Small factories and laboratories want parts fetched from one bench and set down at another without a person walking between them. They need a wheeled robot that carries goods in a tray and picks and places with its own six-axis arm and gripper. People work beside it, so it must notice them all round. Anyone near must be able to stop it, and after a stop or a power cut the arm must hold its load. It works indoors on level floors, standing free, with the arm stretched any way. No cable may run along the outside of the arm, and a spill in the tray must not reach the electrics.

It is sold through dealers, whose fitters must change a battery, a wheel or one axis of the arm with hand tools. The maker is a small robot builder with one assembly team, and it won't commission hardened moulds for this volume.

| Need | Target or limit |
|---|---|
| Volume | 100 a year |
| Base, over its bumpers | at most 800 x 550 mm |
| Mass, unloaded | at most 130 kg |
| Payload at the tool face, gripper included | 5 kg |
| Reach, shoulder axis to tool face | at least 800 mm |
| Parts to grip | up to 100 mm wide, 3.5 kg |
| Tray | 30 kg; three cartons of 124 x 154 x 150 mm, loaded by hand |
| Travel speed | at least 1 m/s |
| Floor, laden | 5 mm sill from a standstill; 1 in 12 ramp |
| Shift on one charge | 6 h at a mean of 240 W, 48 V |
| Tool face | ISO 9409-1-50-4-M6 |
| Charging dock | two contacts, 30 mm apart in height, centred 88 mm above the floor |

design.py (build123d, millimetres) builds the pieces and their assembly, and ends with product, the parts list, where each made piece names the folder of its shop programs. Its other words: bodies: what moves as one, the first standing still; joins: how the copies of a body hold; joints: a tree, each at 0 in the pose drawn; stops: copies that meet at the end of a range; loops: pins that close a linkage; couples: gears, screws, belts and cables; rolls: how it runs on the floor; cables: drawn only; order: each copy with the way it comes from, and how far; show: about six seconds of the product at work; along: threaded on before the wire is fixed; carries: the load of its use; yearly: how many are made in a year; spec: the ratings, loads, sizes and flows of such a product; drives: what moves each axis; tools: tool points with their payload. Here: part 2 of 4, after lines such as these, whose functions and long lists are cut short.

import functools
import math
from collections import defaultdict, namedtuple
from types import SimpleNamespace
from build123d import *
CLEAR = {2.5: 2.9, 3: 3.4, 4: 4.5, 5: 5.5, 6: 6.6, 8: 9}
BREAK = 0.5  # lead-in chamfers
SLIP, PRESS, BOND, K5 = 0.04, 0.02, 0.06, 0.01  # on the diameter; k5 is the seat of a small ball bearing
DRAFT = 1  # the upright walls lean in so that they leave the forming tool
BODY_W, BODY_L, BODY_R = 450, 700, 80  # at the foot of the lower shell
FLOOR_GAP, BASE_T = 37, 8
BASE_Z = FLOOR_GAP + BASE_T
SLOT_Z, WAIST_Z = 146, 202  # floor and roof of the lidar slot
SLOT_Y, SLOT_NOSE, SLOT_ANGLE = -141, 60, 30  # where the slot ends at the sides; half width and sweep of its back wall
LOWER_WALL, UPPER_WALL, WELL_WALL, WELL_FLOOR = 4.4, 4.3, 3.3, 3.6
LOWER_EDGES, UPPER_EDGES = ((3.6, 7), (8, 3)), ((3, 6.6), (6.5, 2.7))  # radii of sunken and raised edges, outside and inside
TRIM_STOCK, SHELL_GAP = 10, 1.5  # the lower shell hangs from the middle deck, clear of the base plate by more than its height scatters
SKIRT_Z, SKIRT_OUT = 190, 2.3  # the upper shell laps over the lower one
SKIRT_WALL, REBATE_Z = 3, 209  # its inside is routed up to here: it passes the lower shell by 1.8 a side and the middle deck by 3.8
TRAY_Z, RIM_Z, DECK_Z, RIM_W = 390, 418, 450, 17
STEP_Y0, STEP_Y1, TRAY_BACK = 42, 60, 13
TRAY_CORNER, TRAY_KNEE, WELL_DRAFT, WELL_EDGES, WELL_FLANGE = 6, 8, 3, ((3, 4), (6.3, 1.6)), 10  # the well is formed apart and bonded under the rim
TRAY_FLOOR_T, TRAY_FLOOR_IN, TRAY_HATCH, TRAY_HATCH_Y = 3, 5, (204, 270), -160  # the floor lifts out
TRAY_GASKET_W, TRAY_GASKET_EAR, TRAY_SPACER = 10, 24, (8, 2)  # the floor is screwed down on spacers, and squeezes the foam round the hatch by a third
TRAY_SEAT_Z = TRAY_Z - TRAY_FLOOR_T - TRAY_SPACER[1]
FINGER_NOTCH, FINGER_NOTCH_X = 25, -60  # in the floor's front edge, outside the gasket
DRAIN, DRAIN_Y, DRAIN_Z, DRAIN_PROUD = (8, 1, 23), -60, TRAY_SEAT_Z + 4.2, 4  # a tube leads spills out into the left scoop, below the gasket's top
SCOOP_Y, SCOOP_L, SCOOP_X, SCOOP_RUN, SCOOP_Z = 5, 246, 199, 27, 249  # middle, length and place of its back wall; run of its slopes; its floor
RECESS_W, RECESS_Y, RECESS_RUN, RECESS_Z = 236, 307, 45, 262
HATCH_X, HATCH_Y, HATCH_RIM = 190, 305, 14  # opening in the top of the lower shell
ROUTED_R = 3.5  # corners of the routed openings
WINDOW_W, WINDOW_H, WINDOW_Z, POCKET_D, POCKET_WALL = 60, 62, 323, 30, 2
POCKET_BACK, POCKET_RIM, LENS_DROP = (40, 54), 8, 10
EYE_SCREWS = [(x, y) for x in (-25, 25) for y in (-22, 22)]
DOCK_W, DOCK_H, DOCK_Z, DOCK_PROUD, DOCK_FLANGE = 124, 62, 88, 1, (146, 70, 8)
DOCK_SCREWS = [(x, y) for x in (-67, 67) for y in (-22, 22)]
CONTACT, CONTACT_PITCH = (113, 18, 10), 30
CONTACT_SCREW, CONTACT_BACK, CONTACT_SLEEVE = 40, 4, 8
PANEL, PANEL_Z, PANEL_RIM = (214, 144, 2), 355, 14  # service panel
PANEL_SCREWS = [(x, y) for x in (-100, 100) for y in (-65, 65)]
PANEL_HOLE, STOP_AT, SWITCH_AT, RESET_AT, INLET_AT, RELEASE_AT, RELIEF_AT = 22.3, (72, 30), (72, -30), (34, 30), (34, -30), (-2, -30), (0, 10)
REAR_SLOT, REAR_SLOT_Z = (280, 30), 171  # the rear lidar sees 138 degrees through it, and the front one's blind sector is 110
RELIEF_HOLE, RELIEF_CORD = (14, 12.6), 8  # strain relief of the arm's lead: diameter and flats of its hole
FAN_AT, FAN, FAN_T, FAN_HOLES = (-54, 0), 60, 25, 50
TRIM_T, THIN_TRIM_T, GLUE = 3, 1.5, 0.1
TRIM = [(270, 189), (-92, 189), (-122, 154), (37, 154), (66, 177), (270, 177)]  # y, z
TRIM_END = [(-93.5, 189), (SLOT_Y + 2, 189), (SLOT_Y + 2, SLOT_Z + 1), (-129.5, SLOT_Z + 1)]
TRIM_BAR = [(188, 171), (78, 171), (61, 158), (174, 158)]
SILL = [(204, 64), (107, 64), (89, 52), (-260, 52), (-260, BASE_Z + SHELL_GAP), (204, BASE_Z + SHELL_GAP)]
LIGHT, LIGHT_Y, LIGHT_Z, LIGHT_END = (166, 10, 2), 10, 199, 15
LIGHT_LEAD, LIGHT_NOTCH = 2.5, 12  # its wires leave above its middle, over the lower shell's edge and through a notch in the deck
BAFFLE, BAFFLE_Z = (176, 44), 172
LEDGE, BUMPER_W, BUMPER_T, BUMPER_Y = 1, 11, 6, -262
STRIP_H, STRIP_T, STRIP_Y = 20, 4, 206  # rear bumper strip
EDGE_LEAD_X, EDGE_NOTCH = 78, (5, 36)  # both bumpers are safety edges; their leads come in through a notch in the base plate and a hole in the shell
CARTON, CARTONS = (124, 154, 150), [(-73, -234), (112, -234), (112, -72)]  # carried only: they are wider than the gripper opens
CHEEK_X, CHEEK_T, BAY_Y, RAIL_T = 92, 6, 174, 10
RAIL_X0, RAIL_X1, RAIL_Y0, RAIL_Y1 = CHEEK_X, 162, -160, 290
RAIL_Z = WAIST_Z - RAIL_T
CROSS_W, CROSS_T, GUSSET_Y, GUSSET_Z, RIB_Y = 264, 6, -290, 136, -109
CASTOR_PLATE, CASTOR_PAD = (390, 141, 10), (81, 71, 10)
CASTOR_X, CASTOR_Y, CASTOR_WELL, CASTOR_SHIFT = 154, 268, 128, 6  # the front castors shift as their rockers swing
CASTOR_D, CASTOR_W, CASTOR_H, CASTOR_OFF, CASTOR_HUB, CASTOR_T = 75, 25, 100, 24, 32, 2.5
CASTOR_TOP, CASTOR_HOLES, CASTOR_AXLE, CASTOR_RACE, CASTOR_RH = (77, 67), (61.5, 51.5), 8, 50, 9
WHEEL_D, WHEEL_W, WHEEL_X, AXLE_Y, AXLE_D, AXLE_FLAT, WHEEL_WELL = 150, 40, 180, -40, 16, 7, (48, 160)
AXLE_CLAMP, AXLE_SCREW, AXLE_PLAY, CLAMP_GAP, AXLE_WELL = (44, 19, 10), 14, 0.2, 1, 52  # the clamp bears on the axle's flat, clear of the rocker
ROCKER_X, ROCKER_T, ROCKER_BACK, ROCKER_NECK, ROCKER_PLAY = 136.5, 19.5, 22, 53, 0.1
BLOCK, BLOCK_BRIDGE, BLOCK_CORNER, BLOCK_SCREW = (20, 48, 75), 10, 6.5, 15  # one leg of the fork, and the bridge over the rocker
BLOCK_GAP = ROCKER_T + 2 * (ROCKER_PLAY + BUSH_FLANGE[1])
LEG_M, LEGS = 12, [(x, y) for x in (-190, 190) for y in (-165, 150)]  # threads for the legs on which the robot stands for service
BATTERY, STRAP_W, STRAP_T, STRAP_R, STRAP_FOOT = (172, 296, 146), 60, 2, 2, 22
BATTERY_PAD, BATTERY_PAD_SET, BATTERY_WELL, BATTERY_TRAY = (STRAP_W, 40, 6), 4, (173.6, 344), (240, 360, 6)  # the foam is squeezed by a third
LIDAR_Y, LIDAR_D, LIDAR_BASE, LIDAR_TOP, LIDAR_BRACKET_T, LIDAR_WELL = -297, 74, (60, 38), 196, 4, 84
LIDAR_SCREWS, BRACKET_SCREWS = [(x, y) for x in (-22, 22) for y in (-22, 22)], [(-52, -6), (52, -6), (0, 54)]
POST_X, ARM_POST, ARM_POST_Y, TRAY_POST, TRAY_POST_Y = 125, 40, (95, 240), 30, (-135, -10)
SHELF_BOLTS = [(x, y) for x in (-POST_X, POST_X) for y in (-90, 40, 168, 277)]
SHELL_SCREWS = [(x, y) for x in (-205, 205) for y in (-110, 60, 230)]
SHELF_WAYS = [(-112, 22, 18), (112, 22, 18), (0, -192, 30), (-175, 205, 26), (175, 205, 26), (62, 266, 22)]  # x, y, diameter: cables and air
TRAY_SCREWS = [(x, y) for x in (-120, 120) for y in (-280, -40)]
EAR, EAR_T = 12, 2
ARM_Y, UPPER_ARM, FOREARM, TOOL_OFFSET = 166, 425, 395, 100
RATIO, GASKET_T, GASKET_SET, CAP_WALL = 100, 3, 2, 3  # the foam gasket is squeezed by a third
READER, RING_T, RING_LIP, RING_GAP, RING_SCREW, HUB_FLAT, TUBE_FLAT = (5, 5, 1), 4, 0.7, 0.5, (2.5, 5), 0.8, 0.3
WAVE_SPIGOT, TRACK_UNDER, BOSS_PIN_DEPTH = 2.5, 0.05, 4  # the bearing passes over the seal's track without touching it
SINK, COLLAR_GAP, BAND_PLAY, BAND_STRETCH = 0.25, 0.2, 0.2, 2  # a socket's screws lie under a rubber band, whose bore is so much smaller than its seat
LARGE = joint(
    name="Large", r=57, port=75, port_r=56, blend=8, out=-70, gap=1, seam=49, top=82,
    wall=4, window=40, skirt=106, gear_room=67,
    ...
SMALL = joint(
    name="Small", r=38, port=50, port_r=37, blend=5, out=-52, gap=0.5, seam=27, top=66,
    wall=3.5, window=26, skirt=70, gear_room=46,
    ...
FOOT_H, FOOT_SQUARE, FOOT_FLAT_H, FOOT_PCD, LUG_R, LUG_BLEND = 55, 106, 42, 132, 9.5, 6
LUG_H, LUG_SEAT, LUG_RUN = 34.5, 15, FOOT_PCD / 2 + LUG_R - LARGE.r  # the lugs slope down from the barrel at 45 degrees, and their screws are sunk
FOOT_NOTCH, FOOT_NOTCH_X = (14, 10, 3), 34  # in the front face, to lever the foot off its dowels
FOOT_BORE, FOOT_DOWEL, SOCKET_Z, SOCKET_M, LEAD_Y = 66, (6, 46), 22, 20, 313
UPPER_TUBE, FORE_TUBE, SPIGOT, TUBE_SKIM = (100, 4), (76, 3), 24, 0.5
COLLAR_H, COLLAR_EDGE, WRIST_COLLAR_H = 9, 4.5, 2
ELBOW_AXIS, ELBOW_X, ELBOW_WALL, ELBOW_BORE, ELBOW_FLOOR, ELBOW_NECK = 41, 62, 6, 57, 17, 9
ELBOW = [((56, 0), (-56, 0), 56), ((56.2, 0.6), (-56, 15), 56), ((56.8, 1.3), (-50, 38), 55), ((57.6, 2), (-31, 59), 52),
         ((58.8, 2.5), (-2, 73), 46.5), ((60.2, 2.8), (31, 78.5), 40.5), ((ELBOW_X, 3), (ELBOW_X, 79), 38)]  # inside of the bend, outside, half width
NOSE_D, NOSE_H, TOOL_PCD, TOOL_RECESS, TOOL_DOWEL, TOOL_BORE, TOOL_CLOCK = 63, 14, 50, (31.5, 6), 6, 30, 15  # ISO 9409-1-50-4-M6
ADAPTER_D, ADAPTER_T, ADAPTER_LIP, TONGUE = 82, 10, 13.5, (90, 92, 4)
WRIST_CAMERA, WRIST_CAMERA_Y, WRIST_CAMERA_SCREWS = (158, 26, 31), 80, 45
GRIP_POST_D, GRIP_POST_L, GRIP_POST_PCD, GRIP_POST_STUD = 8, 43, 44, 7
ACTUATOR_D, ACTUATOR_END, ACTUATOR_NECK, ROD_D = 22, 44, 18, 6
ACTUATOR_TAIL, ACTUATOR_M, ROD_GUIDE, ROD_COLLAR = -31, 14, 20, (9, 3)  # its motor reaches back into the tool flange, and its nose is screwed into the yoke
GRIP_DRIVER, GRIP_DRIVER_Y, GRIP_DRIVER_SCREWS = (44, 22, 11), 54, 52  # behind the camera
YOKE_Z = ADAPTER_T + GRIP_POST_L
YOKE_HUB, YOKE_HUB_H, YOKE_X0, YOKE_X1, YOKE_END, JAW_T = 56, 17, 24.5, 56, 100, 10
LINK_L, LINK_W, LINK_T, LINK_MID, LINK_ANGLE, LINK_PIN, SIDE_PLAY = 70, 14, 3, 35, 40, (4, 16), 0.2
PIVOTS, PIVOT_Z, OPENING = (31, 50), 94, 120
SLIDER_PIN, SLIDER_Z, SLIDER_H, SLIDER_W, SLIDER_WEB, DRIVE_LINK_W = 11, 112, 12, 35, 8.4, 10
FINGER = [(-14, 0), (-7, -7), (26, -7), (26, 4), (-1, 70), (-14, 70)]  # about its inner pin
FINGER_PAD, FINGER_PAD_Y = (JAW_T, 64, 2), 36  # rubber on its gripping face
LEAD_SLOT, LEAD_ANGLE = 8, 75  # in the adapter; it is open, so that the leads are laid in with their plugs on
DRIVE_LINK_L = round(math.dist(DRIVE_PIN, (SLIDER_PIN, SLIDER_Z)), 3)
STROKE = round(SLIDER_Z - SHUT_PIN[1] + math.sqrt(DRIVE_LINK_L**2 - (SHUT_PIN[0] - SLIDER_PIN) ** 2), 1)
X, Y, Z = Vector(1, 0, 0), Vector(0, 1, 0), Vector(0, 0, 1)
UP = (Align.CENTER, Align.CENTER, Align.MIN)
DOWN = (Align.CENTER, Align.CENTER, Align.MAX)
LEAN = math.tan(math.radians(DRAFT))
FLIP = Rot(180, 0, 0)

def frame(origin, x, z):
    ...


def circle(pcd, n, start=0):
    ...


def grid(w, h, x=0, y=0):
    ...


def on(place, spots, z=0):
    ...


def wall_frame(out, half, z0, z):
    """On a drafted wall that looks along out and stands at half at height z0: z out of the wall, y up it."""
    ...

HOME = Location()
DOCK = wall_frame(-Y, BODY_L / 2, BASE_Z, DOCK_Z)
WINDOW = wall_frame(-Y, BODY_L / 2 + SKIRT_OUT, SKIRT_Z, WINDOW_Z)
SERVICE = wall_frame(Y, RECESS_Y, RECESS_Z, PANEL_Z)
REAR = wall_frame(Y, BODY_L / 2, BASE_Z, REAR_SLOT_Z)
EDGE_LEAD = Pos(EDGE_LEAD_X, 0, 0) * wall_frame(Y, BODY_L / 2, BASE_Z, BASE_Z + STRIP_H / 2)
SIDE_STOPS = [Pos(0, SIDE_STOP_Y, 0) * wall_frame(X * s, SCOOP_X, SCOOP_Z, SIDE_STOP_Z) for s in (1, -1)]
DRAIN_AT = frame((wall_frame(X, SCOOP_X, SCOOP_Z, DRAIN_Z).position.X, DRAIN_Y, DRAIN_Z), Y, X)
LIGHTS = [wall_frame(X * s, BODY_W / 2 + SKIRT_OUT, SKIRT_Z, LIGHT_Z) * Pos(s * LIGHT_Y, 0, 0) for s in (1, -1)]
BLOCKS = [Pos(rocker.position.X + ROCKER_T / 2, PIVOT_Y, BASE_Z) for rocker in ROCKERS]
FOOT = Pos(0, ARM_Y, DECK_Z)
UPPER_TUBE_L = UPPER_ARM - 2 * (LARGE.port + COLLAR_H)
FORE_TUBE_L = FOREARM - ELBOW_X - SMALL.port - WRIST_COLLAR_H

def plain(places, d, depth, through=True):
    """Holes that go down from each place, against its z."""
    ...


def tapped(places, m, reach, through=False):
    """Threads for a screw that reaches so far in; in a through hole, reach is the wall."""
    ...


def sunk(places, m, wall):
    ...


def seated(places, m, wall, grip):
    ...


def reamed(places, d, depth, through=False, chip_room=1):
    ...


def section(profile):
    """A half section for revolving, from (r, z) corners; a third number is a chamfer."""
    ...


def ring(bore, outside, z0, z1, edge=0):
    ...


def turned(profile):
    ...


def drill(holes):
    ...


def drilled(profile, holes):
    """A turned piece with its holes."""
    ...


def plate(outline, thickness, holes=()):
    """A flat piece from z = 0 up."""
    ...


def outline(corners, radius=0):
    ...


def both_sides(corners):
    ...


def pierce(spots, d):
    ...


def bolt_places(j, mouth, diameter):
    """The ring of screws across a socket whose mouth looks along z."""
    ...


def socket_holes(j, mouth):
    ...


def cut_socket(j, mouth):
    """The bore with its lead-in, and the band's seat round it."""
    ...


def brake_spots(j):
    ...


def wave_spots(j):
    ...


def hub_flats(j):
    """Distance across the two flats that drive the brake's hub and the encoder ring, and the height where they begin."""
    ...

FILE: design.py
def make_wave_generator(j):
    """Cam and thin ball bearing; the ellipse of a few tenths isn't drawn"""
    r, low, web, race = 0.482 * j.teeth_d - 0.3, j.z_spline + 0.3, j.z_shaft - j.wave_web, 0.41 * j.teeth_d
    spigot, tip = (j.wave_pilot - PRESS) / 2, j.z_shaft + WAVE_SPIGOT
    profile = [(j.shaft_bore / 2, web), (j.wave_pcd / 2 + j.m + 0.5, web), (j.wave_pcd / 2 + j.m + 0.5, low), (r, low, 0.3), (r, j.z_shaft), (race + 1, j.z_shaft), (race + 1, j.z_shaft - 1.5),
               (race - 1, j.z_shaft - 1.5), (race - 1, j.z_shaft), (spigot, j.z_shaft), (spigot, tip, 0.3), (j.shaft_bore / 2, tip)]
    return drilled(profile, plain(on(Pos(0, 0, web) * FLIP, wave_spots(j)), CLEAR[j.m], j.wave_web))


def make_stator(j):
    with BuildPart() as stack:
        revolve(section(ring(j.air_d, j.motor_d, 0, j.stack)), Axis.Z)
        with PolarLocations(j.air_d / 2, 18):  # slot mouths
            Box(2.4, 1.2, 2 * j.stack + 2, mode=Mode.SUBTRACT)
    return stack.part


def make_windings(j):
    with BuildPart() as coils:
        for z in (-j.winding, j.stack):
            revolve(section(ring(j.air_d + 2.6, j.motor_d - 2 * j.rim, z, z + j.winding, 1)), Axis.Z)
    return coils.part


def make_rotor(j):
    with BuildPart() as magnets:
        revolve(section(ring(j.rotor_bore, j.air_d - 1.2, -2, j.stack + 2)), Axis.Z)
        with PolarLocations(j.air_d / 2, 20):  # between the magnets
            Box(4, 0.6, 2 * j.stack + 6, mode=Mode.SUBTRACT)
    return magnets.part


def make_brake_body(j):
    """Friction plate, armature and coil round the disc."""
    bore, d, h = j.brake
    inside, room = bore / 2 + 2.3, j.brake_pcd / 2 - j.m + 0.4
    profile = [(inside, 0), (d / 2, 0, 0.3), (d / 2, h, BREAK), (inside, h), (inside, 3.7), (room, 3.7), (room, 1.5), (inside, 1.5)]
    return drilled(profile, plain(on(HOME, brake_spots(j), h), CLEAR[j.m], h))


def make_brake_disc(j):
    bore, _, h = j.brake
    hub, r = bore / 2 + 2, j.brake_pcd / 2 - j.m
    with BuildPart() as disc:
        revolve(section([(0, 0.5), (hub, 0.5), (hub, 1.6), (r, 1.6), (r, 3.6), (hub, 3.6), (hub, h - 1), (0, h - 1)]), Axis.Z)
        with BuildSketch():
            Circle(bore / 2)
            Rectangle(2 * bore, hub_flats(j)[0], mode=Mode.INTERSECT)
        extrude(amount=h, mode=Mode.SUBTRACT)
    return disc.part


def ring_screw(radius):
    return frame((-radius, 0, RING_T / 2), Z, -X)


def ring_holes(j, bore):
    return tapped([ring_screw(j.ring[1] / 2)], RING_SCREW[0], (j.ring[1] - bore) / 2, True)


def make_motor_encoder_ring(j):
    return drilled(ring(*j.ring, 0, RING_T, 0.3), ring_holes(j, j.ring[0]))


def make_output_encoder_ring(j):
    """The lip of its hub lies on the tube's end: it sets the reader's gap."""
    lip = RING_T - RING_LIP
    return drilled([*ring(j.guide[0], j.ring[1], 0, RING_T, 0.3)[:3], (j.tube_bore / 2, RING_T, BREAK), (j.tube_bore / 2, lip), (j.guide[0] / 2, lip)], ring_holes(j, j.guide[0]))


def make_encoder_reader():
    with BuildPart() as chip:
        Box(*READER, align=UP)
    return chip.part


# ---------------------------------------------------------------- links
LUGS = circle(FOOT_PCD, 4, 45)
FOOT_DOWELS = [(-FOOT_DOWEL[1], 0), (FOOT_DOWEL[1], 0)]
SOCKET = frame((0, FOOT_SQUARE / 2, SOCKET_Z), X, Y)


def foot_outline(grow=0):
    with BuildSketch() as flat:
        Rectangle(FOOT_SQUARE + 2 * grow, FOOT_SQUARE + 2 * grow)
        with Locations(*LUGS):
            Circle(LUG_R + grow)
        fillet([v for v in flat.vertices() if abs(max(abs(v.X), abs(v.Y)) - FOOT_SQUARE / 2 - grow) < 0.01], LUG_BLEND)
    return flat.sketch


def foot_holes():
    return {**socket_holes(LARGE, Pos(0, 0, FOOT_H)), "lugs": seated(on(HOME, LUGS, LUG_H), 8, LUG_H, LUG_SEAT),
            "under": reamed(on(FLIP, FOOT_DOWELS), FOOT_DOWEL[0] + SLIP, 8), "back": tapped([SOCKET], SOCKET_M, (FOOT_SQUARE - FOOT_BORE) / 2 + 2, True)}


def make_foot():
    with BuildPart() as foot:
        extrude(foot_outline(), LUG_H)
        Cone(LARGE.r + LUG_H, LARGE.r, LUG_H, align=UP, mode=Mode.INTERSECT)
        with BuildSketch():
            Circle(LARGE.r)
            Rectangle(FOOT_SQUARE, FOOT_SQUARE, mode=Mode.INTERSECT)
        extrude(amount=FOOT_FLAT_H)
        with Locations((0, 0, FOOT_FLAT_H)):
            Cylinder(LARGE.r, FOOT_H - FOOT_FLAT_H, align=UP)
        Hole(FOOT_BORE / 2)
        extrude(Pos(FOOT_NOTCH_X, -FOOT_SQUARE / 2) * opening(*FOOT_NOTCH[:2]), FOOT_NOTCH[2], mode=Mode.SUBTRACT)
        cut_socket(LARGE, Pos(0, 0, FOOT_H))
        drill(sum(foot_holes().values(), []))
    return foot.part


def tube_bore(tube):
    return tube[0] - 2 * tube[1] + TUBE_SKIM


def locking_places(diameter, z):
    """Two screws across a bonded spigot."""
    return [Rot(0, 0, a) * frame((diameter / 2, 0, z), Z, X) for a in (0, 180)]


def collar_profile(j, tube, high, outside):
    """One end plugs into a joint's port, and the other is bonded into the tube."""
    bore, pilot, spigot = j.collar_bore / 2, (j.pilot - SLIP) / 2, (tube_bore(tube) - 2 * BOND) / 2
    return [(bore, -j.socket, BREAK), (pilot, -j.socket, BREAK), (pilot, COLLAR_GAP), *outside, (spigot, high), (spigot, high + SPIGOT, 1), (bore, high + SPIGOT, BREAK)]


def collar_holes(j, tube, high, m):
    spigot, pilot = tube_bore(tube) - 2 * BOND, j.pilot - SLIP
    return {"under": reamed(on(FLIP, [(j.dowel_r, 0)], j.socket), j.dowel[0] + SLIP, j.dowel[1] / 2 + 1),
            "side": tapped(bolt_places(j, HOME, pilot), j.bolt, (pilot - j.collar_bore) / 2, True)
            + tapped(locking_places(spigot, high + SPIGOT / 2), m, (spigot - j.collar_bore) / 2, True)}


SHOULDER_COLLAR = collar_profile(LARGE, UPPER_TUBE, COLLAR_H, [(LARGE.port_r, COLLAR_GAP), (LARGE.port_r, COLLAR_H, COLLAR_EDGE)])
ELBOW_COLLAR = collar_profile(LARGE, UPPER_TUBE, COLLAR_H, [(LARGE.port_r, COLLAR_GAP), (LARGE.port_r, 1), (UPPER_TUBE[0] / 2 + 1, COLLAR_H)])
WRIST_COLLAR = collar_profile(SMALL, FORE_TUBE, WRIST_COLLAR_H, [(FORE_TUBE[0] / 2, COLLAR_GAP), (FORE_TUBE[0] / 2, WRIST_COLLAR_H)])
UPPER_COLLAR_HOLES = collar_holes(LARGE, UPPER_TUBE, COLLAR_H, 4)
WRIST_COLLAR_HOLES = collar_holes(SMALL, FORE_TUBE, WRIST_COLLAR_H, 3)


def make_shoulder_collar():
    return drilled(SHOULDER_COLLAR, sum(UPPER_COLLAR_HOLES.values(), []))


def make_elbow_collar():
    return drilled(ELBOW_COLLAR, sum(UPPER_COLLAR_HOLES.values(), []))


def make_wrist_collar():
    return drilled(WRIST_COLLAR, sum(WRIST_COLLAR_HOLES.values(), []))


def tube_profile(tube, length):
    r, seat, bore, deep = tube[0] / 2, tube_bore(tube) / 2, tube[0] / 2 - tube[1], SPIGOT + 1
    return [(seat, 0, BREAK), (r, 0), (r, length), (seat, length, BREAK), (seat, length - deep), (bore, length - deep), (bore, deep), (seat, deep)]


def tube_screws(tube, length):
    return locking_places(tube[0] - 0.1, SPIGOT / 2) + locking_places(tube[0] - 0.1, length - SPIGOT / 2)


def tube_holes(tube, length, m):
    return sunk(tube_screws(tube, length), m, tube[1])


def make_upper_arm_tube():
    return drilled(tube_profile(UPPER_TUBE, UPPER_TUBE_L), tube_holes(UPPER_TUBE, UPPER_TUBE_L, 4))


def make_forearm_tube():
    return drilled(tube_profile(FORE_TUBE, FORE_TUBE_L), tube_holes(FORE_TUBE, FORE_TUBE_L, 3))


ELBOW_FACE = Rot(0, 180, 0) * Pos(0, 0, ELBOW_NECK)
ELBOW_MOUTH = frame((ELBOW_X, 0, ELBOW_AXIS), Z, X)
ELBOW_SPIGOT = tube_bore(FORE_TUBE) - 2 * BOND


def elbow_form(inset=0):
    """Ovals that fan round the inside of the bend, from the joint's face to the forearm."""
    ovals = []
    for inside, outside, half in ELBOW:
        a, b = (Vector(x, 0, z) for x, z in (inside, outside))
        plane = Plane((a + b) / 2, x_dir=a - b, z_dir=Y.cross(b - a))
        ovals.append(Face(Wire([Edge.make_ellipse((b - a).length / 2 - inset, half - inset, plane, start, start + 90) for start in range(0, 360, 90)])))
    with BuildPart() as form:
        loft(ovals)
    return form.part


def elbow_room(past):
    with BuildPart() as room:
        add(elbow_form(ELBOW_WALL + 3))
        split(bisect_by=Plane.XY.offset(ELBOW_FLOOR), keep=Keep.TOP)
        split(bisect_by=Plane.YZ.offset(ELBOW_X - 12), keep=Keep.BOTTOM)
        fillet(room.faces().filter_by(GeomType.PLANE).edges(), 3)
        with Locations((0, 0, -ELBOW_NECK - past)):
            Cylinder(ELBOW_BORE / 2, ELBOW_NECK + ELBOW_FLOOR + past + 8, align=UP)
        with Locations(ELBOW_MOUTH * Pos(0, 0, -30)):
            Cylinder(ELBOW_BORE / 2 - 1, SPIGOT + 30 + past, align=UP)
    return room.part


def elbow_holes():
    return {**socket_holes(LARGE, ELBOW_FACE),
            "side": tapped([ELBOW_MOUTH * p for p in locking_places(ELBOW_SPIGOT, SPIGOT / 2)], 3, (ELBOW_SPIGOT - ELBOW_BORE) / 2 + 1, True)}


def make_elbow():
    with BuildPart() as elbow:
        add(elbow_form())
        add(ELBOW_MOUTH * turned([(0, 0), (ELBOW_SPIGOT / 2, 0), (ELBOW_SPIGOT / 2, SPIGOT, BREAK), (0, SPIGOT)]))
        Cylinder(LARGE.band[0] / 2 + BREAK, ELBOW_NECK, align=DOWN)
        add(elbow_room(1), mode=Mode.SUBTRACT)
        cut_socket(LARGE, ELBOW_FACE)
        drill(sum(elbow_holes().values(), []))
    return elbow.part


TOOL_L = TOOL_OFFSET + SMALL.out
TOOL_BOLTS, TOOL_PIN = circle(TOOL_PCD, 4, TOOL_CLOCK), circle(TOOL_PCD, 1, TOOL_CLOCK + 225)
TOOL_FLANGE = [(TOOL_BORE / 2, SMALL.socket - TOOL_L, BREAK), (SMALL.pilot / 2, SMALL.socket - TOOL_L), (SMALL.pilot / 2, -TOOL_L, BREAK),
               (SMALL.band[0] / 2, -TOOL_L), (SMALL.band[0] / 2, SMALL.band[1] - TOOL_L), (SMALL.r, SMALL.band[1] - TOOL_L, BREAK),
               (SMALL.r, -NOSE_H, 1), ((NOSE_D - SLIP) / 2, -NOSE_H), ((NOSE_D - SLIP) / 2, 0, BREAK), (TOOL_RECESS[0] / 2, 0, BREAK), (TOOL_RECESS[0] / 2, -TOOL_RECESS[1]),
               (TOOL_BORE / 2, -TOOL_RECESS[1], 0.3)]
TOOL_FLANGE_HOLES = {**socket_holes(SMALL, Pos(0, 0, -TOOL_L) * FLIP), "face": tapped(on(HOME, TOOL_BOLTS), 6, 8.5) + reamed(on(HOME, TOOL_PIN), TOOL_DOWEL - PRESS / 2, 6)}


def make_tool_flange():
    return drilled(TOOL_FLANGE, sum(TOOL_FLANGE_HOLES.values(), []))


# ---------------------------------------------------------------- gripper
GRIP_POSTS = circle(GRIP_POST_PCD, 4, 45)
GRIP_DRIVER_SPOTS = [(s * GRIP_DRIVER_SCREWS / 2, GRIP_DRIVER_Y) for s in (-1, 1)]
CAMERA_SCREWS = [(s * WRIST_CAMERA_SCREWS / 2, WRIST_CAMERA_Y) for s in (-1, 1)]
SIDEWAYS = frame((0, 0, 0), X, -Y)  # the linkage's plane: y along the gripper


def adapter_outline():
    with BuildSketch() as flat:
        Circle(ADAPTER_D / 2)
        add(outline(both_sides([(ADAPTER_D / 2 - 4, 0), (TONGUE[0] / 2, TONGUE[1] - 26), (TONGUE[0] / 2, TONGUE[1])]), 6))
        fillet([v for v in flat.vertices() if v.Y > 5 and abs(math.hypot(v.X, v.Y) - ADAPTER_D / 2) < 0.01], 12)
    return flat.sketch


def adapter_holes():
    tongue = TONGUE[2] - ADAPTER_LIP
    return {"front": seated(on(HOME, TOOL_BOLTS, ADAPTER_T), 6, ADAPTER_T, 3.5) + tapped(on(HOME, GRIP_POSTS, ADAPTER_T), 4, ADAPTER_T, True)
            + plain(on(HOME, CAMERA_SCREWS, tongue), CLEAR[3], TONGUE[2]) + tapped(on(HOME, GRIP_DRIVER_SPOTS, tongue), 3, TONGUE[2], True),
            "back": reamed([p * FLIP for p in on(HOME, TOOL_PIN)], TOOL_DOWEL + SLIP, 5)}


def make_gripper_adapter():
    """It cups the flange's nose, and its tongue carries the wrist camera."""
    with BuildPart() as adapter:
        extrude(Pos(0, 0, -ADAPTER_LIP) * adapter_outline(), TONGUE[2], dir=Z)
        with Locations((0, 0, ADAPTER_T)):
            Cylinder(ADAPTER_D / 2, ADAPTER_T + ADAPTER_LIP, align=DOWN)
        Cylinder(NOSE_D / 2, ADAPTER_LIP, align=DOWN, mode=Mode.SUBTRACT)
        with Locations((0, 0, -ADAPTER_LIP)):
            Cone(NOSE_D / 2 + BREAK, NOSE_D / 2, BREAK, align=UP, mode=Mode.SUBTRACT)
        Hole(ACTUATOR_D / 2 + 1)
        with Locations(Rot(0, 0, LEAD_ANGLE) * Pos(0, 0, -BREAK)):
            Box(ADAPTER_D / 2, LEAD_SLOT, 2 * ADAPTER_T, align=(Align.MIN, Align.CENTER, Align.MIN), mode=Mode.SUBTRACT)
        drill(sum(adapter_holes().values(), []))
    return adapter.part


GRIP_POST = [(0, -GRIP_POST_STUD), (2, -GRIP_POST_STUD, BREAK), (2, -1.5), (1.5, -1.5), (1.5, 0), (GRIP_POST_D / 2, 0, 0.3), (GRIP_POST_D / 2, GRIP_POST_L, 0.3), (0, GRIP_POST_L)]
GRIP_POST_HOLES = tapped([Pos(0, 0, GRIP_POST_L)], 4, 7.5)


def make_gripper_post():
    return drilled(GRIP_POST, GRIP_POST_HOLES)


def yoke_outline():
    with BuildSketch() as flat:
        Circle(YOKE_HUB / 2)
        Rectangle(2 * YOKE_X1, JAW_T)
        fillet([v for v in flat.vertices() if abs(abs(v.Y) - JAW_T / 2) < 0.01 and abs(v.X) < YOKE_HUB / 2], 6.5)
    return flat.sketch


def yoke_holes():
    hub = YOKE_Z + YOKE_HUB_H
    return {"hub": seated(on(HOME, GRIP_POSTS, hub), 4, YOKE_HUB_H, 12.5) + tapped([Pos(0, 0, hub)], ACTUATOR_M, YOKE_HUB_H, True),
            "side": reamed(on(SIDEWAYS, [(s * x, PIVOT_Z) for s in (-1, 1) for x in PIVOTS], JAW_T / 2), LINK_PIN[0] + SLIP, JAW_T, True)}


def make_gripper_yoke():
    with BuildPart() as yoke:
        extrude(Pos(0, 0, YOKE_Z) * yoke_outline(), YOKE_HUB_H, dir=Z)
        with Locations(*[(s * (YOKE_X0 + YOKE_X1) / 2, 0, YOKE_Z) for s in (-1, 1)]):
            Box(YOKE_X1 - YOKE_X0, JAW_T, YOKE_END - YOKE_Z, align=UP)
        drill(sum(yoke_holes().values(), []))
    return yoke.part


def link_outline(length, width):
    with BuildSketch() as flat:
        with Locations((0, length / 2)):
            SlotCenterToCenter(length, width, rotation=90)
    return flat.sketch


LINK_HOLES = reamed(on(HOME, [(0, 0), (0, LINK_MID), (0, LINK_L)], LINK_T), LINK_PIN[0] - PRESS, LINK_T, True)
DRIVE_LINK_HOLES = reamed(on(HOME, [(0, 0), (0, DRIVE_LINK_L)], JAW_T), LINK_PIN[0] + SLIP, JAW_T, True)
FINGER_HOLES = reamed(on(HOME, [(0, 0), (PIVOTS[1] - PIVOTS[0], 0)], JAW_T), LINK_PIN[0] + SLIP, JAW_T, True)
SLIDER_T = JAW_T + 2 * (SIDE_PLAY + LINK_T)
SLIDER_HOLES = {"top": plain([Pos(0, 0, SLIDER_H / 2)], 4.1, SLIDER_H),
                "side": reamed(on(SIDEWAYS, [(-SLIDER_PIN, 0), (SLIDER_PIN, 0)], SLIDER_T / 2), LINK_PIN[0] - PRESS, SLIDER_T, True)}


def make_finger_link():
    return plate(link_outline(LINK_L, LINK_W), LINK_T, LINK_HOLES)


def make_drive_link():
    return plate(link_outline(DRIVE_LINK_L, DRIVE_LINK_W), JAW_T, DRIVE_LINK_HOLES)


def make_finger():
    return plate(outline(FINGER, 2), JAW_T, FINGER_HOLES)


def make_finger_pad():
    return plate(opening(*FINGER_PAD[:2], 1), FINGER_PAD[2])


def slider_outline():
    with BuildSketch() as flat:
        Rectangle(SLIDER_W, SLIDER_T)
        with Locations(*[(s * (SLIDER_WEB + SLIDER_W) / 2, 0) for s in (-1, 1)]):
            RectangleRounded(SLIDER_W, JAW_T + 2 * SIDE_PLAY, 2.7, mode=Mode.SUBTRACT)
    return flat.sketch


def make_slider():
    with BuildPart() as slider:
        extrude(slider_outline(), SLIDER_H / 2, both=True)
        drill(sum(SLIDER_HOLES.values(), []))
    return slider.part


WRIST_CAMERA_HOLES = tapped(on(FLIP, [(x, 0) for x, _ in CAMERA_SCREWS]), 3, 4)
ROD_SHOULDER, ROD_END = SLIDER_Z - SLIDER_H / 2, SLIDER_Z + SLIDER_H / 2 + 6
NOSE_END = YOKE_Z + YOKE_HUB_H
ROD_STOP = NOSE_END - ROD_GUIDE


def make_actuator_case():
    """Motor, gear and screw lie in line; the nose guides the rod and keys it against turning"""
    room, floor = ROD_COLLAR[0] / 2 + 0.1, ROD_STOP - ROD_COLLAR[1] - math.ceil(STROKE) - 1
    return turned([(0, ACTUATOR_TAIL), (ACTUATOR_D / 2, ACTUATOR_TAIL, 1), (ACTUATOR_D / 2, ACTUATOR_END, BREAK), (ACTUATOR_NECK / 2, ACTUATOR_END), (ACTUATOR_NECK / 2, YOKE_Z),
                   (ACTUATOR_M / 2, YOKE_Z), (ACTUATOR_M / 2, NOSE_END, BREAK), ((ROD_D + SLIP) / 2, NOSE_END), ((ROD_D + SLIP) / 2, ROD_STOP), (room, ROD_STOP), (room, floor), (0, floor)])


def make_gripper_rod():
    """The collar on its tail ends the stroke."""
    r, tail = ROD_COLLAR[0] / 2, ROD_STOP - ROD_COLLAR[1]
    return turned([(0, tail), (r, tail), (r, ROD_STOP), (ROD_D / 2, ROD_STOP), (ROD_D / 2, ROD_SHOULDER), (2, ROD_SHOULDER), (2, ROD_END, 0.4), (0, ROD_END)])


def make_gripper_driver():
    with BuildPart() as driver:
        extrude(opening(GRIP_DRIVER_SCREWS + 8, 10, 3), EAR_T)
        extrude(opening(*GRIP_DRIVER[:2], 2), GRIP_DRIVER[2])
        drill(plain(on(HOME, [(x, 0) for x, _ in GRIP_DRIVER_SPOTS], EAR_T), CLEAR[3], EAR_T))
    return driver.part


def make_wrist_camera():
    length, width, high = WRIST_CAMERA
    with BuildPart() as camera:
        with BuildSketch():
            RectangleRounded(length, width, 5)
        extrude(amount=high)
        with BuildSketch(Plane.XY.offset(high)):  # front glass, two imagers, projector and colour lens
            RectangleRounded(length - 6, width - 6, 3)
        extrude(amount=-0.6, mode=Mode.SUBTRACT)
        with Locations(*[(x, 0, high) for x in (-62, -38, 0, 62)]):
            Cylinder(6, 5, mode=Mode.SUBTRACT)
        drill(WRIST_CAMERA_HOLES)
    return camera.part


# ---------------------------------------------------------------- shells
def plan(grow):
    """The body seen from above, so much larger all round than the foot of the lower shell."""
    with BuildSketch() as flat:
        RectangleRounded(BODY_W + 2 * grow, BODY_L + 2 * grow, BODY_R + grow)
    return flat.sketch


def drafted(sketch, z0, z1, draft=DRAFT):
    with BuildPart() as prism:
        extrude(Pos(0, 0, z0) * sketch, z1 - z0, taper=draft)
    return prism.part


def slot_wall(x, back=0):
    """y of the lidar slot's back wall at x, or of a line so far behind it."""
    slope = math.radians(SLOT_ANGLE)
    if x <= SLOT_NOSE:
        return SLOT_Y - (BODY_W / 2 - SLOT_NOSE) * math.tan(slope) + back / math.cos(slope)
    return SLOT_Y - (BODY_W / 2 - x) * math.tan(slope) + back / math.cos(slope)


def hollow(out, half, middle, length, run, z):
    """A scoop in the wall that looks along out, open at the top, with sloping ends and floor."""
    back = wall_frame(out, half, z, z) * Pos(middle, 0, 0)
    faces = []
    for grow in (0, run + 10):
        with BuildSketch(back * Pos(0, 0, grow)) as face:
            Polygon(*both_sides([(length / 2 + grow, -grow), (length / 2 + grow + 300 * LEAN, 300)]), align=None)
        faces.append(face.sketch.face())
    with BuildPart() as scoop:
        loft(faces, ruled=True)
    return scoop.part


def creases(form, sunken):
    """The sharp edges above a form's foot: the sunken ones, or the raised ones."""
    normals, foot = defaultdict(list), form.bounding_box().min.Z + TRIM_STOCK / 2
    for face in form.faces():
        for edge in face.edges():
            normals[edge].append(face.normal_at(edge @ 0.5))
    return [edge for edge, (a, b) in normals.items() if (edge @ 0.5).Z > foot and a.get_angle(b) > 5 and form.is_inside(edge @ 0.5 + (a - b) * 0.3) == sunken]


def lower_form(inset):
    """The outside of the lower shell or, one wall further in, its room."""
    wide = BODY_W / 2 + 20
    nose = SLOT_NOSE + inset * (math.tan(math.radians(SLOT_ANGLE / 2)) - math.tan(math.radians(SLOT_ANGLE)))
    with BuildPart() as form:
        add(drafted(plan(TRIM_STOCK * LEAN - inset), BASE_Z - TRIM_STOCK, WAIST_Z - inset))
        slot = outline(both_sides([(wide, -BODY_L), (wide, slot_wall(wide, inset)), (nose, slot_wall(SLOT_NOSE) + inset)]))
        add(drafted(slot, SLOT_Z - inset, WAIST_Z + 10, -DRAFT), mode=Mode.SUBTRACT)
        for sunken, radius in zip((True, False), LOWER_EDGES[inset > 0]):
            fillet(creases(form.part, sunken), radius)
    return form.part


def tray_outline(grow):
    """The tray inside its rim, so much larger all round."""
    wide, waist, front = BODY_W / 2 - 2 - RIM_W + grow, SCOOP_X - 3 - RIM_W + grow, -BODY_L / 2 + 2 + RIM_W - grow
    knee = SCOOP_Y - SCOOP_L / 2 - 10.6 + 0.414 * grow
    with BuildSketch() as flat:
        Polygon(*both_sides([(wide, front), (wide, knee - wide + waist), (waist, knee), (waist, TRAY_BACK + grow)]), align=None)
        for y, radius in ((front, BODY_R - 2 - RIM_W + grow), (knee - wide + waist, TRAY_CORNER + grow), (knee, TRAY_KNEE - grow * (grow < TRAY_KNEE)), (TRAY_BACK + grow, TRAY_CORNER + grow)):
            fillet([v for v in flat.vertices() if abs(v.Y - y) < 0.01], radius)
    return flat.sketch


WELL_Z = RIM_Z - UPPER_WALL - GLUE
WELL_LEAN = math.tan(math.radians(WELL_DRAFT))


def well_form(wall):
    """The raised tool over which the tray's well is formed or, one wall further out, the well's underside."""
    floor, top, (under, lip) = TRAY_SEAT_Z - WELL_FLOOR * (wall > 0), WELL_Z - wall, WELL_EDGES[wall > 0]
    with BuildPart() as form:
        add(drafted(tray_outline(wall - (WELL_Z - floor) * WELL_LEAN), floor, top + 1, -WELL_DRAFT))
        with Locations((0, TRAY_HATCH_Y, top)):
            Box(BODY_W + 20, BODY_W - 30, TRIM_STOCK, align=UP)
        fillet(form.faces().sort_by(Axis.Z)[0].edges(), under)
        fillet(form.faces().filter_by(Plane.XY).sort_by(Axis.Z)[1].inner_wires()[0].edges(), lip)
    return form.part


def well_holes():
    outside = SCOOP_X - 3 - RIM_W + WELL_WALL - (WELL_Z - DRAIN_Z) * WELL_LEAN
    return plain(on(HOME, TRAY_SCREWS, TRAY_SEAT_Z), 5, WELL_FLOOR) + plain([frame((outside, DRAIN_Y, DRAIN_Z), Y, X)], DRAIN[0] + 2 * GLUE, WELL_EDGES[1][0])


def make_tray_well():
    """It stands on the tray plate, and its flange carries the upper shell."""
    with BuildPart() as well:
        add(well_form(WELL_WALL))
        add(well_form(0), mode=Mode.SUBTRACT)
        extrude(tray_outline(WELL_FLANGE), RIM_Z, dir=Z, mode=Mode.INTERSECT)
        extrude(Pos(0, TRAY_HATCH_Y, TRAY_SEAT_Z) * opening(*TRAY_HATCH, 12), WELL_WALL + 2, both=True, mode=Mode.SUBTRACT)
        drill(well_holes())
    return well.part


def make_drain_tube():
    return turned(ring(DRAIN[0] - 2 * DRAIN[1], DRAIN[0], 0, DRAIN[2]))


def upper_form(inset):
    """The outside of the upper shell or, one wall further in, its room."""
    step, slope = 0.585 * inset, 0.414 * inset  # an inset moves the corners of the step and of the 45 degree slopes
    with BuildPart() as form:
        add(drafted(plan(SKIRT_OUT + TRIM_STOCK * LEAN - inset), SKIRT_Z - TRIM_STOCK, DECK_Z - inset))
        with BuildSketch(Plane.YZ):  # the step from the deck down to the tray's rim
            low, high = RIM_Z - inset, 2 * DECK_Z - RIM_Z - inset
            Polygon((-BODY_L, low), (STEP_Y0 + step, low), (2 * STEP_Y1 - STEP_Y0 + step, high), (-BODY_L, high), align=None)
        extrude(amount=BODY_W, both=True, mode=Mode.SUBTRACT)
        for s in (1, -1):
            add(hollow(X * s, SCOOP_X - inset, s * SCOOP_Y, SCOOP_L + 2 * slope, SCOOP_RUN, SCOOP_Z - slope), mode=Mode.SUBTRACT)
        add(hollow(Y, RECESS_Y - inset, 0, RECESS_W + 2 * slope, RECESS_RUN, RECESS_Z - slope), mode=Mode.SUBTRACT)
        for sunken, radius in zip((True, False), UPPER_EDGES[inset > 0]):
            fillet(creases(form.part, sunken), radius)
    return form.part


def opening(width, height, radius=ROUTED_R):
    with BuildSketch() as flat:
        RectangleRounded(width, height, radius)
    return flat.sketch


def hatch_outline():
    return outline(both_sides([(SLOT_NOSE, slot_wall(SLOT_NOSE, HATCH_RIM)), (HATCH_X, slot_wall(HATCH_X, HATCH_RIM)), (HATCH_X, HATCH_Y)]), 20)


def square_on(place, out):
    """The same spot on a drafted wall, looking level."""
    return frame(place.position, Z.cross(out), out)


DOCK_CUT = (DOCK_W + 1.2, DOCK_H + 1.2)

def lower_shell_holes():
    return plain(on(HOME, SHELL_SCREWS, WAIST_Z), 5, LOWER_WALL) + plain(on(DOCK, DOCK_SCREWS), CLEAR[3], LOWER_WALL) + plain([EDGE_LEAD], 5, LOWER_WALL)


def make_lower_shell():
    with BuildPart() as shell:
        add(lower_form(0))
        add(lower_form(LOWER_WALL), mode=Mode.SUBTRACT)
        split(bisect_by=Plane.XY.offset(BASE_Z + SHELL_GAP), keep=Keep.TOP)
        extrude(Pos(0, 0, WAIST_Z) * hatch_outline(), LOWER_WALL + 2, both=True, mode=Mode.SUBTRACT)
        with Locations((0, LIDAR_Y, SLOT_Z)):
            Cylinder(LIDAR_D / 2 + 2, 4 * LOWER_WALL, mode=Mode.SUBTRACT)
        extrude(square_on(DOCK, -Y) * opening(*DOCK_CUT), 2 * LOWER_WALL, both=True, mode=Mode.SUBTRACT)
        extrude(square_on(REAR, Y) * opening(*REAR_SLOT, 6), 2 * LOWER_WALL, both=True, mode=Mode.SUBTRACT)
        drill(lower_shell_holes())
    return shell.part


WINDOW_CUT = (WINDOW_W + 2 * POCKET_WALL + 1.2, WINDOW_H + 2 * POCKET_WALL + 1.2)
PANEL_CUT = (PANEL[0] - 2 * PANEL_RIM, PANEL[1] - 2 * PANEL_RIM)


def upper_shell_holes():
    return (plain(on(SERVICE, PANEL_SCREWS), 5, UPPER_WALL) + plain([p * Pos(0, LIGHT_LEAD) for p in LIGHTS], 4, UPPER_WALL)
            + plain([DRAIN_AT], DRAIN[0] + 2 * GLUE, UPPER_WALL) + plain(SIDE_STOPS, PANEL_HOLE, UPPER_WALL))


def make_upper_shell():
    with BuildPart() as shell:
        add(upper_form(0))
        add(upper_form(UPPER_WALL), mode=Mode.SUBTRACT)
        split(bisect_by=Plane.XY.offset(SKIRT_Z), keep=Keep.TOP)
        with Locations((0, SLOT_Y, WAIST_Z)):  # the skirt stops at the lidar slot
            Box(2 * BODY_W, BODY_L, 30, align=(Align.CENTER, Align.MAX, Align.MAX), mode=Mode.SUBTRACT)
        extrude(FOOT * foot_outline(1), UPPER_WALL + 2, both=True, mode=Mode.SUBTRACT)
        extrude(Pos(0, 0, RIM_Z) * tray_outline(0), UPPER_WALL + 2, both=True, mode=Mode.SUBTRACT)
        extrude(plan(SKIRT_OUT - SKIRT_WALL), REBATE_Z, dir=Z, mode=Mode.SUBTRACT)
        extrude(square_on(WINDOW, -Y) * opening(*WINDOW_CUT), 2 * UPPER_WALL, both=True, mode=Mode.SUBTRACT)
        extrude(square_on(SERVICE, Y) * opening(*PANEL_CUT, 8), 2 * UPPER_WALL, both=True, mode=Mode.SUBTRACT)
        drill(upper_shell_holes())
    return shell.part


TRAY_FLOOR_HOLES = sunk(on(HOME, TRAY_SCREWS, TRAY_FLOOR_T), 4, TRAY_FLOOR_T)


def tray_floor_outline():
    with BuildSketch() as flat:
        add(tray_outline(-TRAY_FLOOR_IN))
        pierce([(FINGER_NOTCH_X, flat.sketch.bounding_box().min.Y)], FINGER_NOTCH)
    return flat.sketch


def tray_gasket_outline():
    """Round the hatch, with an ear round each screw."""
    with BuildSketch() as flat:
        with Locations(*TRAY_SCREWS):
            Circle(TRAY_GASKET_EAR / 2)
        with Locations((0, TRAY_HATCH_Y)):
            RectangleRounded(*(side + 2 * TRAY_GASKET_W for side in TRAY_HATCH), 12 + TRAY_GASKET_W)
            RectangleRounded(*TRAY_HATCH, 12, mode=Mode.SUBTRACT)
        pierce(TRAY_SCREWS, TRAY_SPACER[0] + 1)
    return flat.sketch


def make_tray_gasket():
    return plate(tray_gasket_outline(), GASKET_T)


def make_tray_spacer():
    return turned(ring(4.3, TRAY_SPACER[0], 0, TRAY_SPACER[1]))


def make_tray_floor():
    """It comes out after four screws, and opens the way to fuses, power board and wheel driver."""
    return plate(tray_floor_outline(), TRAY_FLOOR_T, TRAY_FLOOR_HOLES)


def make_camera_pocket():
    """Bonded into the front window from inside; the camera closes its back."""
    wide, high = WINDOW_W + 2 * POCKET_WALL, WINDOW_H + 2 * POCKET_WALL
    with BuildPart() as pocket:
        extrude(opening(wide, high, 3), POCKET_D, dir=-Z)
        extrude(Pos(0, 0, -UPPER_WALL) * opening(wide + 2 * POCKET_RIM, high + 2 * POCKET_RIM), 3, dir=-Z)
        loft([opening(WINDOW_W, WINDOW_H, 1).face(), (Pos(0, 0, -POCKET_D) * opening(*POCKET_BACK, 1)).face()], ruled=True, mode=Mode.SUBTRACT)
        drill(plain(on(Pos(0, 0, -POCKET_D) * FLIP, EYE_SCREWS), 2.3, 9, False))
    return pocket.part


def make_front_camera():
    with BuildPart() as camera:
        extrude(opening(58, 60), 3, dir=-Z)
        extrude(opening(40, 40), 20, dir=-Z)
        with Locations((0, -LENS_DROP, 0)):
            Cylinder(11, 16, align=UP)
            Box(26, 26, 5, align=UP)
        with Locations((0, -LENS_DROP, 16)):
            Cone(5, 9, 3, align=DOWN, mode=Mode.SUBTRACT)
        drill(plain(on(HOME, EYE_SCREWS), 3.2, 3))
    return camera.part


CONTACTS = [(0, s * CONTACT_PITCH / 2) for s in (1, -1)]
CARRIER_BACK = -LOWER_WALL - DOCK_FLANGE[2]
CONTACT_FLOOR = CARRIER_BACK + CONTACT_BACK
CONTACT_SCREWS = grid(2 * CONTACT_SCREW, CONTACT_PITCH)
CARRIER_HOLES = tapped(on(HOME, DOCK_SCREWS, -LOWER_WALL), 3, DOCK_FLANGE[2], True) + plain(on(HOME, CONTACT_SCREWS, CONTACT_FLOOR), CONTACT_SLEEVE + 0.5, CONTACT_BACK)
CONTACT_HOLES = tapped(on(FLIP, [(-CONTACT_SCREW, 0), (CONTACT_SCREW, 0)]), 4, 5)


def contact_pocket():
    return opening(CONTACT[0] + 0.4, CONTACT[1] + 0.4, 2.7)


def make_contact_carrier():
    with BuildPart() as carrier:
        extrude(Pos(0, 0, CARRIER_BACK) * opening(*DOCK_FLANGE[:2]), DOCK_FLANGE[2], dir=Z)
        extrude(Pos(0, 0, DOCK_PROUD) * opening(DOCK_W, DOCK_H, 3), DOCK_PROUD + LOWER_WALL, dir=-Z)
        for place in on(HOME, CONTACTS, CONTACT_FLOOR):
            extrude(place * contact_pocket(), CONTACT[2] + 1, dir=Z, mode=Mode.SUBTRACT)
        drill(CARRIER_HOLES)
    return carrier.part


def make_contact_plate():
    return plate(opening(*CONTACT[:2], 2.7), CONTACT[2], CONTACT_HOLES)


def make_contact_sleeve():
    """It takes the screw's force and the current past the plastic, from terminal to plate."""
    return turned(ring(4.3, CONTACT_SLEEVE, 0, CONTACT_BACK))


def make_ring_terminal():
    with BuildPart() as terminal:
        with BuildSketch():
            Circle(5.5)
            with Locations((8, 0)):
                Rectangle(16, 5)
            pierce([(0, 0)], 4.3)
        extrude(amount=1)
        with Locations(frame((8, 0, 2.6), Z, X)):
            Cylinder(2.4, 8, align=UP)
    return terminal.part


def relief_hole():
    with BuildSketch() as flat:
        Circle(RELIEF_HOLE[0] / 2)
        Rectangle(2 * RELIEF_HOLE[0], RELIEF_HOLE[1], mode=Mode.INTERSECT)
    return flat.sketch


def make_strain_relief():
    """Head outside, barb behind the panel."""
    with BuildPart() as bush:
        extrude(relief_hole(), PANEL[2], dir=-Z)
        revolve(section(ring(0, 17, 0, 7.2)), Axis.Z)
        revolve(section([(0, -PANEL[2]), (RELIEF_HOLE[0] / 2 + 0.4, -PANEL[2]), (RELIEF_HOLE[1] / 2 - 0.5, -10.8), (0, -10.8)]), Axis.Z)
        Hole(RELIEF_CORD / 2)
    return bush.part


def panel_outline():
    with BuildSketch() as flat:
        RectangleRounded(*PANEL[:2], 6)
        pierce(PANEL_SCREWS + grid(FAN_HOLES, FAN_HOLES, *FAN_AT), CLEAR[4])
        pierce([STOP_AT, SWITCH_AT, RESET_AT, INLET_AT, RELEASE_AT], PANEL_HOLE)
        add(Pos(*RELIEF_AT) * relief_hole(), mode=Mode.SUBTRACT)
        for k in range(-3, 4):  # air inlet
            with Locations((FAN_AT[0], FAN_AT[1] + 7.5 * k)):
                SlotOverall(2 * math.sqrt(27**2 - (7.5 * k) ** 2), 5, mode=Mode.SUBTRACT)
    return flat.sketch


def make_service_panel():
    return plate(panel_outline(), PANEL[2])


def panel_unit(front, deep):
    """A unit for a 22 mm panel hole: what stands on the panel, then thread and contacts behind it."""
    return turned([(0, -deep), (9.5, -deep), (9.5, -13), (11, -13), (11, 0), (14.5, 0), *front])


def make_stop_button():
    return panel_unit([(14.5, 11, 1), (0, 11)], 42)


def make_stop_button_head():
    with BuildPart() as head:
        revolve(section([(0, 11), (9, 11), (9, 20), (20, 20, 1), (20, 36), (0, 36)]), Axis.Z)
        fillet(head.edges().filter_by(GeomType.CIRCLE).sort_by(Axis.Z)[-1], 9)
    return head.part


def make_main_switch():
    with BuildPart() as switch:
        add(panel_unit([(14.5, 10, 1), (0, 10)], 42))
        extrude(opening(26, 7, 3), 22)
    return switch.part


def make_brake_release():
    with BuildPart() as selector:
        add(panel_unit([(14.5, 10, 1), (0, 10)], 42))
        extrude(opening(7, 26, 3), 22)
    return selector.part


def make_reset_button():
    return panel_unit([(14.5, 3, 1), (9, 3), (9, 5, 1), (0, 5)], 32)


def make_charging_socket():
    with BuildPart() as socket:
        add(panel_unit([(14.5, 3, BREAK), (10, 3), (10, 12), (8, 12), (8, 1), (0, 1)], 24))
        with PolarLocations(4, 3):
            Cylinder(1.2, 9, align=UP)
    return socket.part


def make_panel_nut():
    with BuildPart() as nut:
        with BuildSketch():
            RegularPolygon(13.5, 8, major_radius=False)
            pierce([(0, 0)], 22)
        extrude(amount=5)
    return nut.part


FAN_THREADS = tapped(on(HOME, grid(FAN_HOLES, FAN_HOLES)), 4, 6)


def make_fan():
    with BuildPart() as fan:
        with BuildSketch():
            RectangleRounded(FAN, FAN, 5)
            pierce([(0, 0)], FAN - 3)
            Circle(13)
        extrude(amount=-FAN_T)
        with Locations((0, 0, -FAN_T / 2)):
            with PolarLocations(20.5, 7):
                Box(17, 1.2, 18, rotation=(40, 0, 0))
        drill(FAN_THREADS)
    return fan.part


def make_fan_filter():
    with BuildPart() as guard:
        extrude(opening(FAN + 4, FAN + 4, 5), 4)
        with GridLocations(0, 7.5, 1, 6):
            Box(42, 5, 10, mode=Mode.SUBTRACT)
        drill(plain(on(HOME, grid(FAN_HOLES, FAN_HOLES), 4), CLEAR[4], 4))
    return guard.part


def trim_outline(corners):
    """From (y, z) on the body's flank to the piece's own flat."""
    return outline([(y, z - BASE_Z) for y, z in corners], 0.5)


def make_side_trim():
    return plate(trim_outline(TRIM), TRIM_T)


def make_trim_end():
    return plate(trim_outline(TRIM_END), TRIM_T)


def trim_bar_outline():
    with BuildSketch() as flat:
        add(trim_outline(TRIM_BAR))
        with Locations((sum(y for y, _ in TRIM_BAR) / 4, sum(z for _, z in TRIM_BAR) / 4 - BASE_Z)):
            SlotOverall(92, 3.5, mode=Mode.SUBTRACT)
    return flat.sketch


def make_trim_bar():
    return plate(trim_bar_outline(), THIN_TRIM_T)


def make_sill_trim():
    return plate(trim_outline(SILL), THIN_TRIM_T)


def make_baffle():
    return plate(opening(*BAFFLE, 1), TRIM_T)


def make_light_bar():
    with BuildPart() as bar:
        extrude(opening(*LIGHT[:2], 2), LIGHT[2])
        with GridLocations(LIGHT[0] - 2 * LIGHT_END, 0, 2, 1):
            with Locations((0, 0, 0.6)):
                Box(7, 2 * LIGHT[1], LIGHT[2], align=UP, mode=Mode.SUBTRACT)
    return bar.part


def front_bumper_outline():
    with BuildSketch() as flat:
        add(plan(LEDGE + BUMPER_W))
        add(plan(LEDGE), mode=Mode.SUBTRACT)
        with Locations((0, BUMPER_Y)):
            Rectangle(2 * BODY_W, 2 * BODY_L, align=(Align.CENTER, Align.MIN), mode=Mode.SUBTRACT)
    return flat.sketch


def make_front_bumper():
    return plate(front_bumper_outline(), BUMPER_T)


def make_rear_bumper():
    with BuildPart() as strip:
        with BuildSketch():
            add(plan(STRIP_T))
            add(plan(0), mode=Mode.SUBTRACT)
            with Locations((0, STRIP_Y)):
                Rectangle(2 * BODY_W, 2 * BODY_L, align=(Align.CENTER, Align.MAX), mode=Mode.SUBTRACT)
        extrude(amount=STRIP_H)
    return strip.part


def make_carton():
    with BuildPart() as carton:
        Box(*CARTON, align=UP)
        fillet(carton.edges(), 3)
    return carton.part


# ---------------------------------------------------------------- chassis
BLOCK_SCREWS = grid(BLOCK_GAP + BLOCK[0], 2 * BLOCK_SCREW)
STRAP_Y = BATTERY[1] / 2 + 0.5
STRAP_SCREWS = grid(STRAP_W / 2, 2 * (STRAP_Y + STRAP_FOOT - 7))
BATTERY_TRAY_SCREWS = grid(BATTERY_TRAY[0] - 20, BATTERY_TRAY[1] - 40)


def base_outline():
    """Castors, wheels, battery and lidars all come out downward, and the fan's air leaves by their wells."""
    with BuildSketch() as flat:
        add(plan(LEDGE))
        pierce([(s * CASTOR_X, CASTOR_Y) for s in (-1, 1)], CASTOR_WELL)
        with Locations(*[(s * CASTOR_X, -CASTOR_Y) for s in (-1, 1)]):
            SlotCenterToCenter(CASTOR_SHIFT, CASTOR_WELL, rotation=90, mode=Mode.SUBTRACT)
        with Locations((0, AXLE_Y)):
            with GridLocations(2 * WHEEL_X, 0, 2, 1):
                RectangleRounded(*WHEEL_WELL, 8, mode=Mode.SUBTRACT)
            with GridLocations(2 * (ROCKER_X + ROCKER_T), 0, 2, 1):
                RectangleRounded(AXLE_WELL, AXLE_WELL, 8, mode=Mode.SUBTRACT)
        RectangleRounded(*BATTERY_WELL, 8, mode=Mode.SUBTRACT)
        for turn in (0, 180):
            add(Rot(0, 0, turn) * Pos(0, LIDAR_Y) * lidar_bracket_rim(3), mode=Mode.SUBTRACT)
        pierce([(0, LIDAR_Y), (0, -LIDAR_Y)], LIDAR_D + 6)
        with Locations((EDGE_LEAD_X, -BODY_L / 2)):
            SlotOverall(*EDGE_NOTCH[::-1], rotation=90, mode=Mode.SUBTRACT)
    return flat.sketch


def base_holes():
    return (sunk([Pos(0, 0, -BASE_Z) * block * Pos(x, y, 0) * FLIP for block in BLOCKS for x, y in BLOCK_SCREWS], 6, BASE_T)
            + tapped(on(FLIP, BATTERY_TRAY_SCREWS), 6, BASE_T, True) + tapped([p * FLIP for p in on(HOME, LEGS)], LEG_M, BASE_T, True))


def make_base_plate():
    return plate(base_outline(), BASE_T, base_holes())


def cheek_outline():
    """y along the robot, and the height over the floor."""
    top = CASTOR_H + CASTOR_PLATE[2]
    with BuildSketch() as flat:
        Polygon((-BAY_Y, BASE_Z), (BAY_Y, BASE_Z), (BAY_Y, top), (RAIL_Y1 - 6, top), (RAIL_Y1 - 6, RAIL_Z), (RAIL_Y0 + 6, RAIL_Z), (-BAY_Y - 26, GUSSET_Z),
                (GUSSET_Y, top + 12), (GUSSET_Y, top), (-BAY_Y, top), align=None)
        with Locations((-55, 125), (35, 125)):
            RectangleRounded(70, 76, 15, mode=Mode.SUBTRACT)
        with Locations((205, 150)):
            RectangleRounded(90, 40, 15, mode=Mode.SUBTRACT)
    return flat.sketch


def make_cheek():
    return plate(cheek_outline(), CHEEK_T)


def cross_outline():
    with BuildSketch() as flat:
        Rectangle(CROSS_W, CASTOR_H - BASE_Z, align=(Align.CENTER, Align.MIN))
        with Locations((0, (CASTOR_H - BASE_Z) / 2)):
            SlotOverall(100, 24, mode=Mode.SUBTRACT)
    return flat.sketch


def make_cross_plate():
    return plate(cross_outline(), CROSS_T)


def rib_outline():
    """It carries the rocker's pivot up into cheek and rail."""
    return outline([(CHEEK_X + CHEEK_T, BASE_Z), (CROSS_W / 2, BASE_Z), (CROSS_W / 2, RAIL_Z), (CHEEK_X + CHEEK_T, RAIL_Z)])


def make_frame_rib():
    return plate(rib_outline(), CROSS_T)


def end_plate_outline(width):
    with BuildSketch() as flat:
        Rectangle(width, CASTOR_PLATE[1], align=(Align.CENTER, Align.MIN))
        fillet(flat.vertices().group_by(Axis.Y)[-1], 12)
        with Locations((0, 38)):  # cables and air pass here
            SlotOverall(110, 36, mode=Mode.SUBTRACT)
        pierce([(0, -LIDAR_Y - BAY_Y)], LIDAR_WELL)
    return flat.sketch


def castor_holes(*middles):
    return tapped(on(HOME, [spot for middle in middles for spot in grid(*CASTOR_HOLES, *middle)], CASTOR_PLATE[2]), 8, CASTOR_PLATE[2], True)


LIDAR_PLATE_HOLES = tapped(on(HOME, [(x, -LIDAR_Y - y - BAY_Y) for x, y in BRACKET_SCREWS], CASTOR_PLATE[2]), 5, CASTOR_PLATE[2], True)
CASTOR_PLATE_HOLES, CASTOR_PAD_HOLES = castor_holes(*((s * CASTOR_X, CASTOR_Y - BAY_Y) for s in (-1, 1))) + LIDAR_PLATE_HOLES, castor_holes((0, 0))


def make_castor_plate():
    return plate(end_plate_outline(CASTOR_PLATE[0]), CASTOR_PLATE[2], CASTOR_PLATE_HOLES)


def make_castor_pad():
    return plate(opening(*CASTOR_PAD[:2], 6), CASTOR_PAD[2], CASTOR_PAD_HOLES)


def lidar_plate_outline():
    return end_plate_outline(2 * (CHEEK_X + CHEEK_T))


def make_lidar_plate():
    return plate(lidar_plate_outline(), CASTOR_PLATE[2], LIDAR_PLATE_HOLES)


def rail_outline():
    with BuildSketch() as flat:
        add(outline([(RAIL_X0, RAIL_Y0), (RAIL_X1, RAIL_Y0), (RAIL_X1, RAIL_Y1), (RAIL_X0, RAIL_Y1)], 5))
        pierce([(POST_X, y) for y in ARM_POST_Y + TRAY_POST_Y], 16)  # heads of the posts' screws
        pierce([SHELF_WAYS[1][:2]], SHELF_WAYS[1][2] + 4)  # the wheel's lead drops here, clear of tyre and rocker
    return flat.sketch


def rail_holes():
    return tapped(on(HOME, [p for p in SHELF_BOLTS if p[0] > 0], RAIL_T), 8, RAIL_T, True)


def make_rail():
    return plate(rail_outline(), RAIL_T, rail_holes())
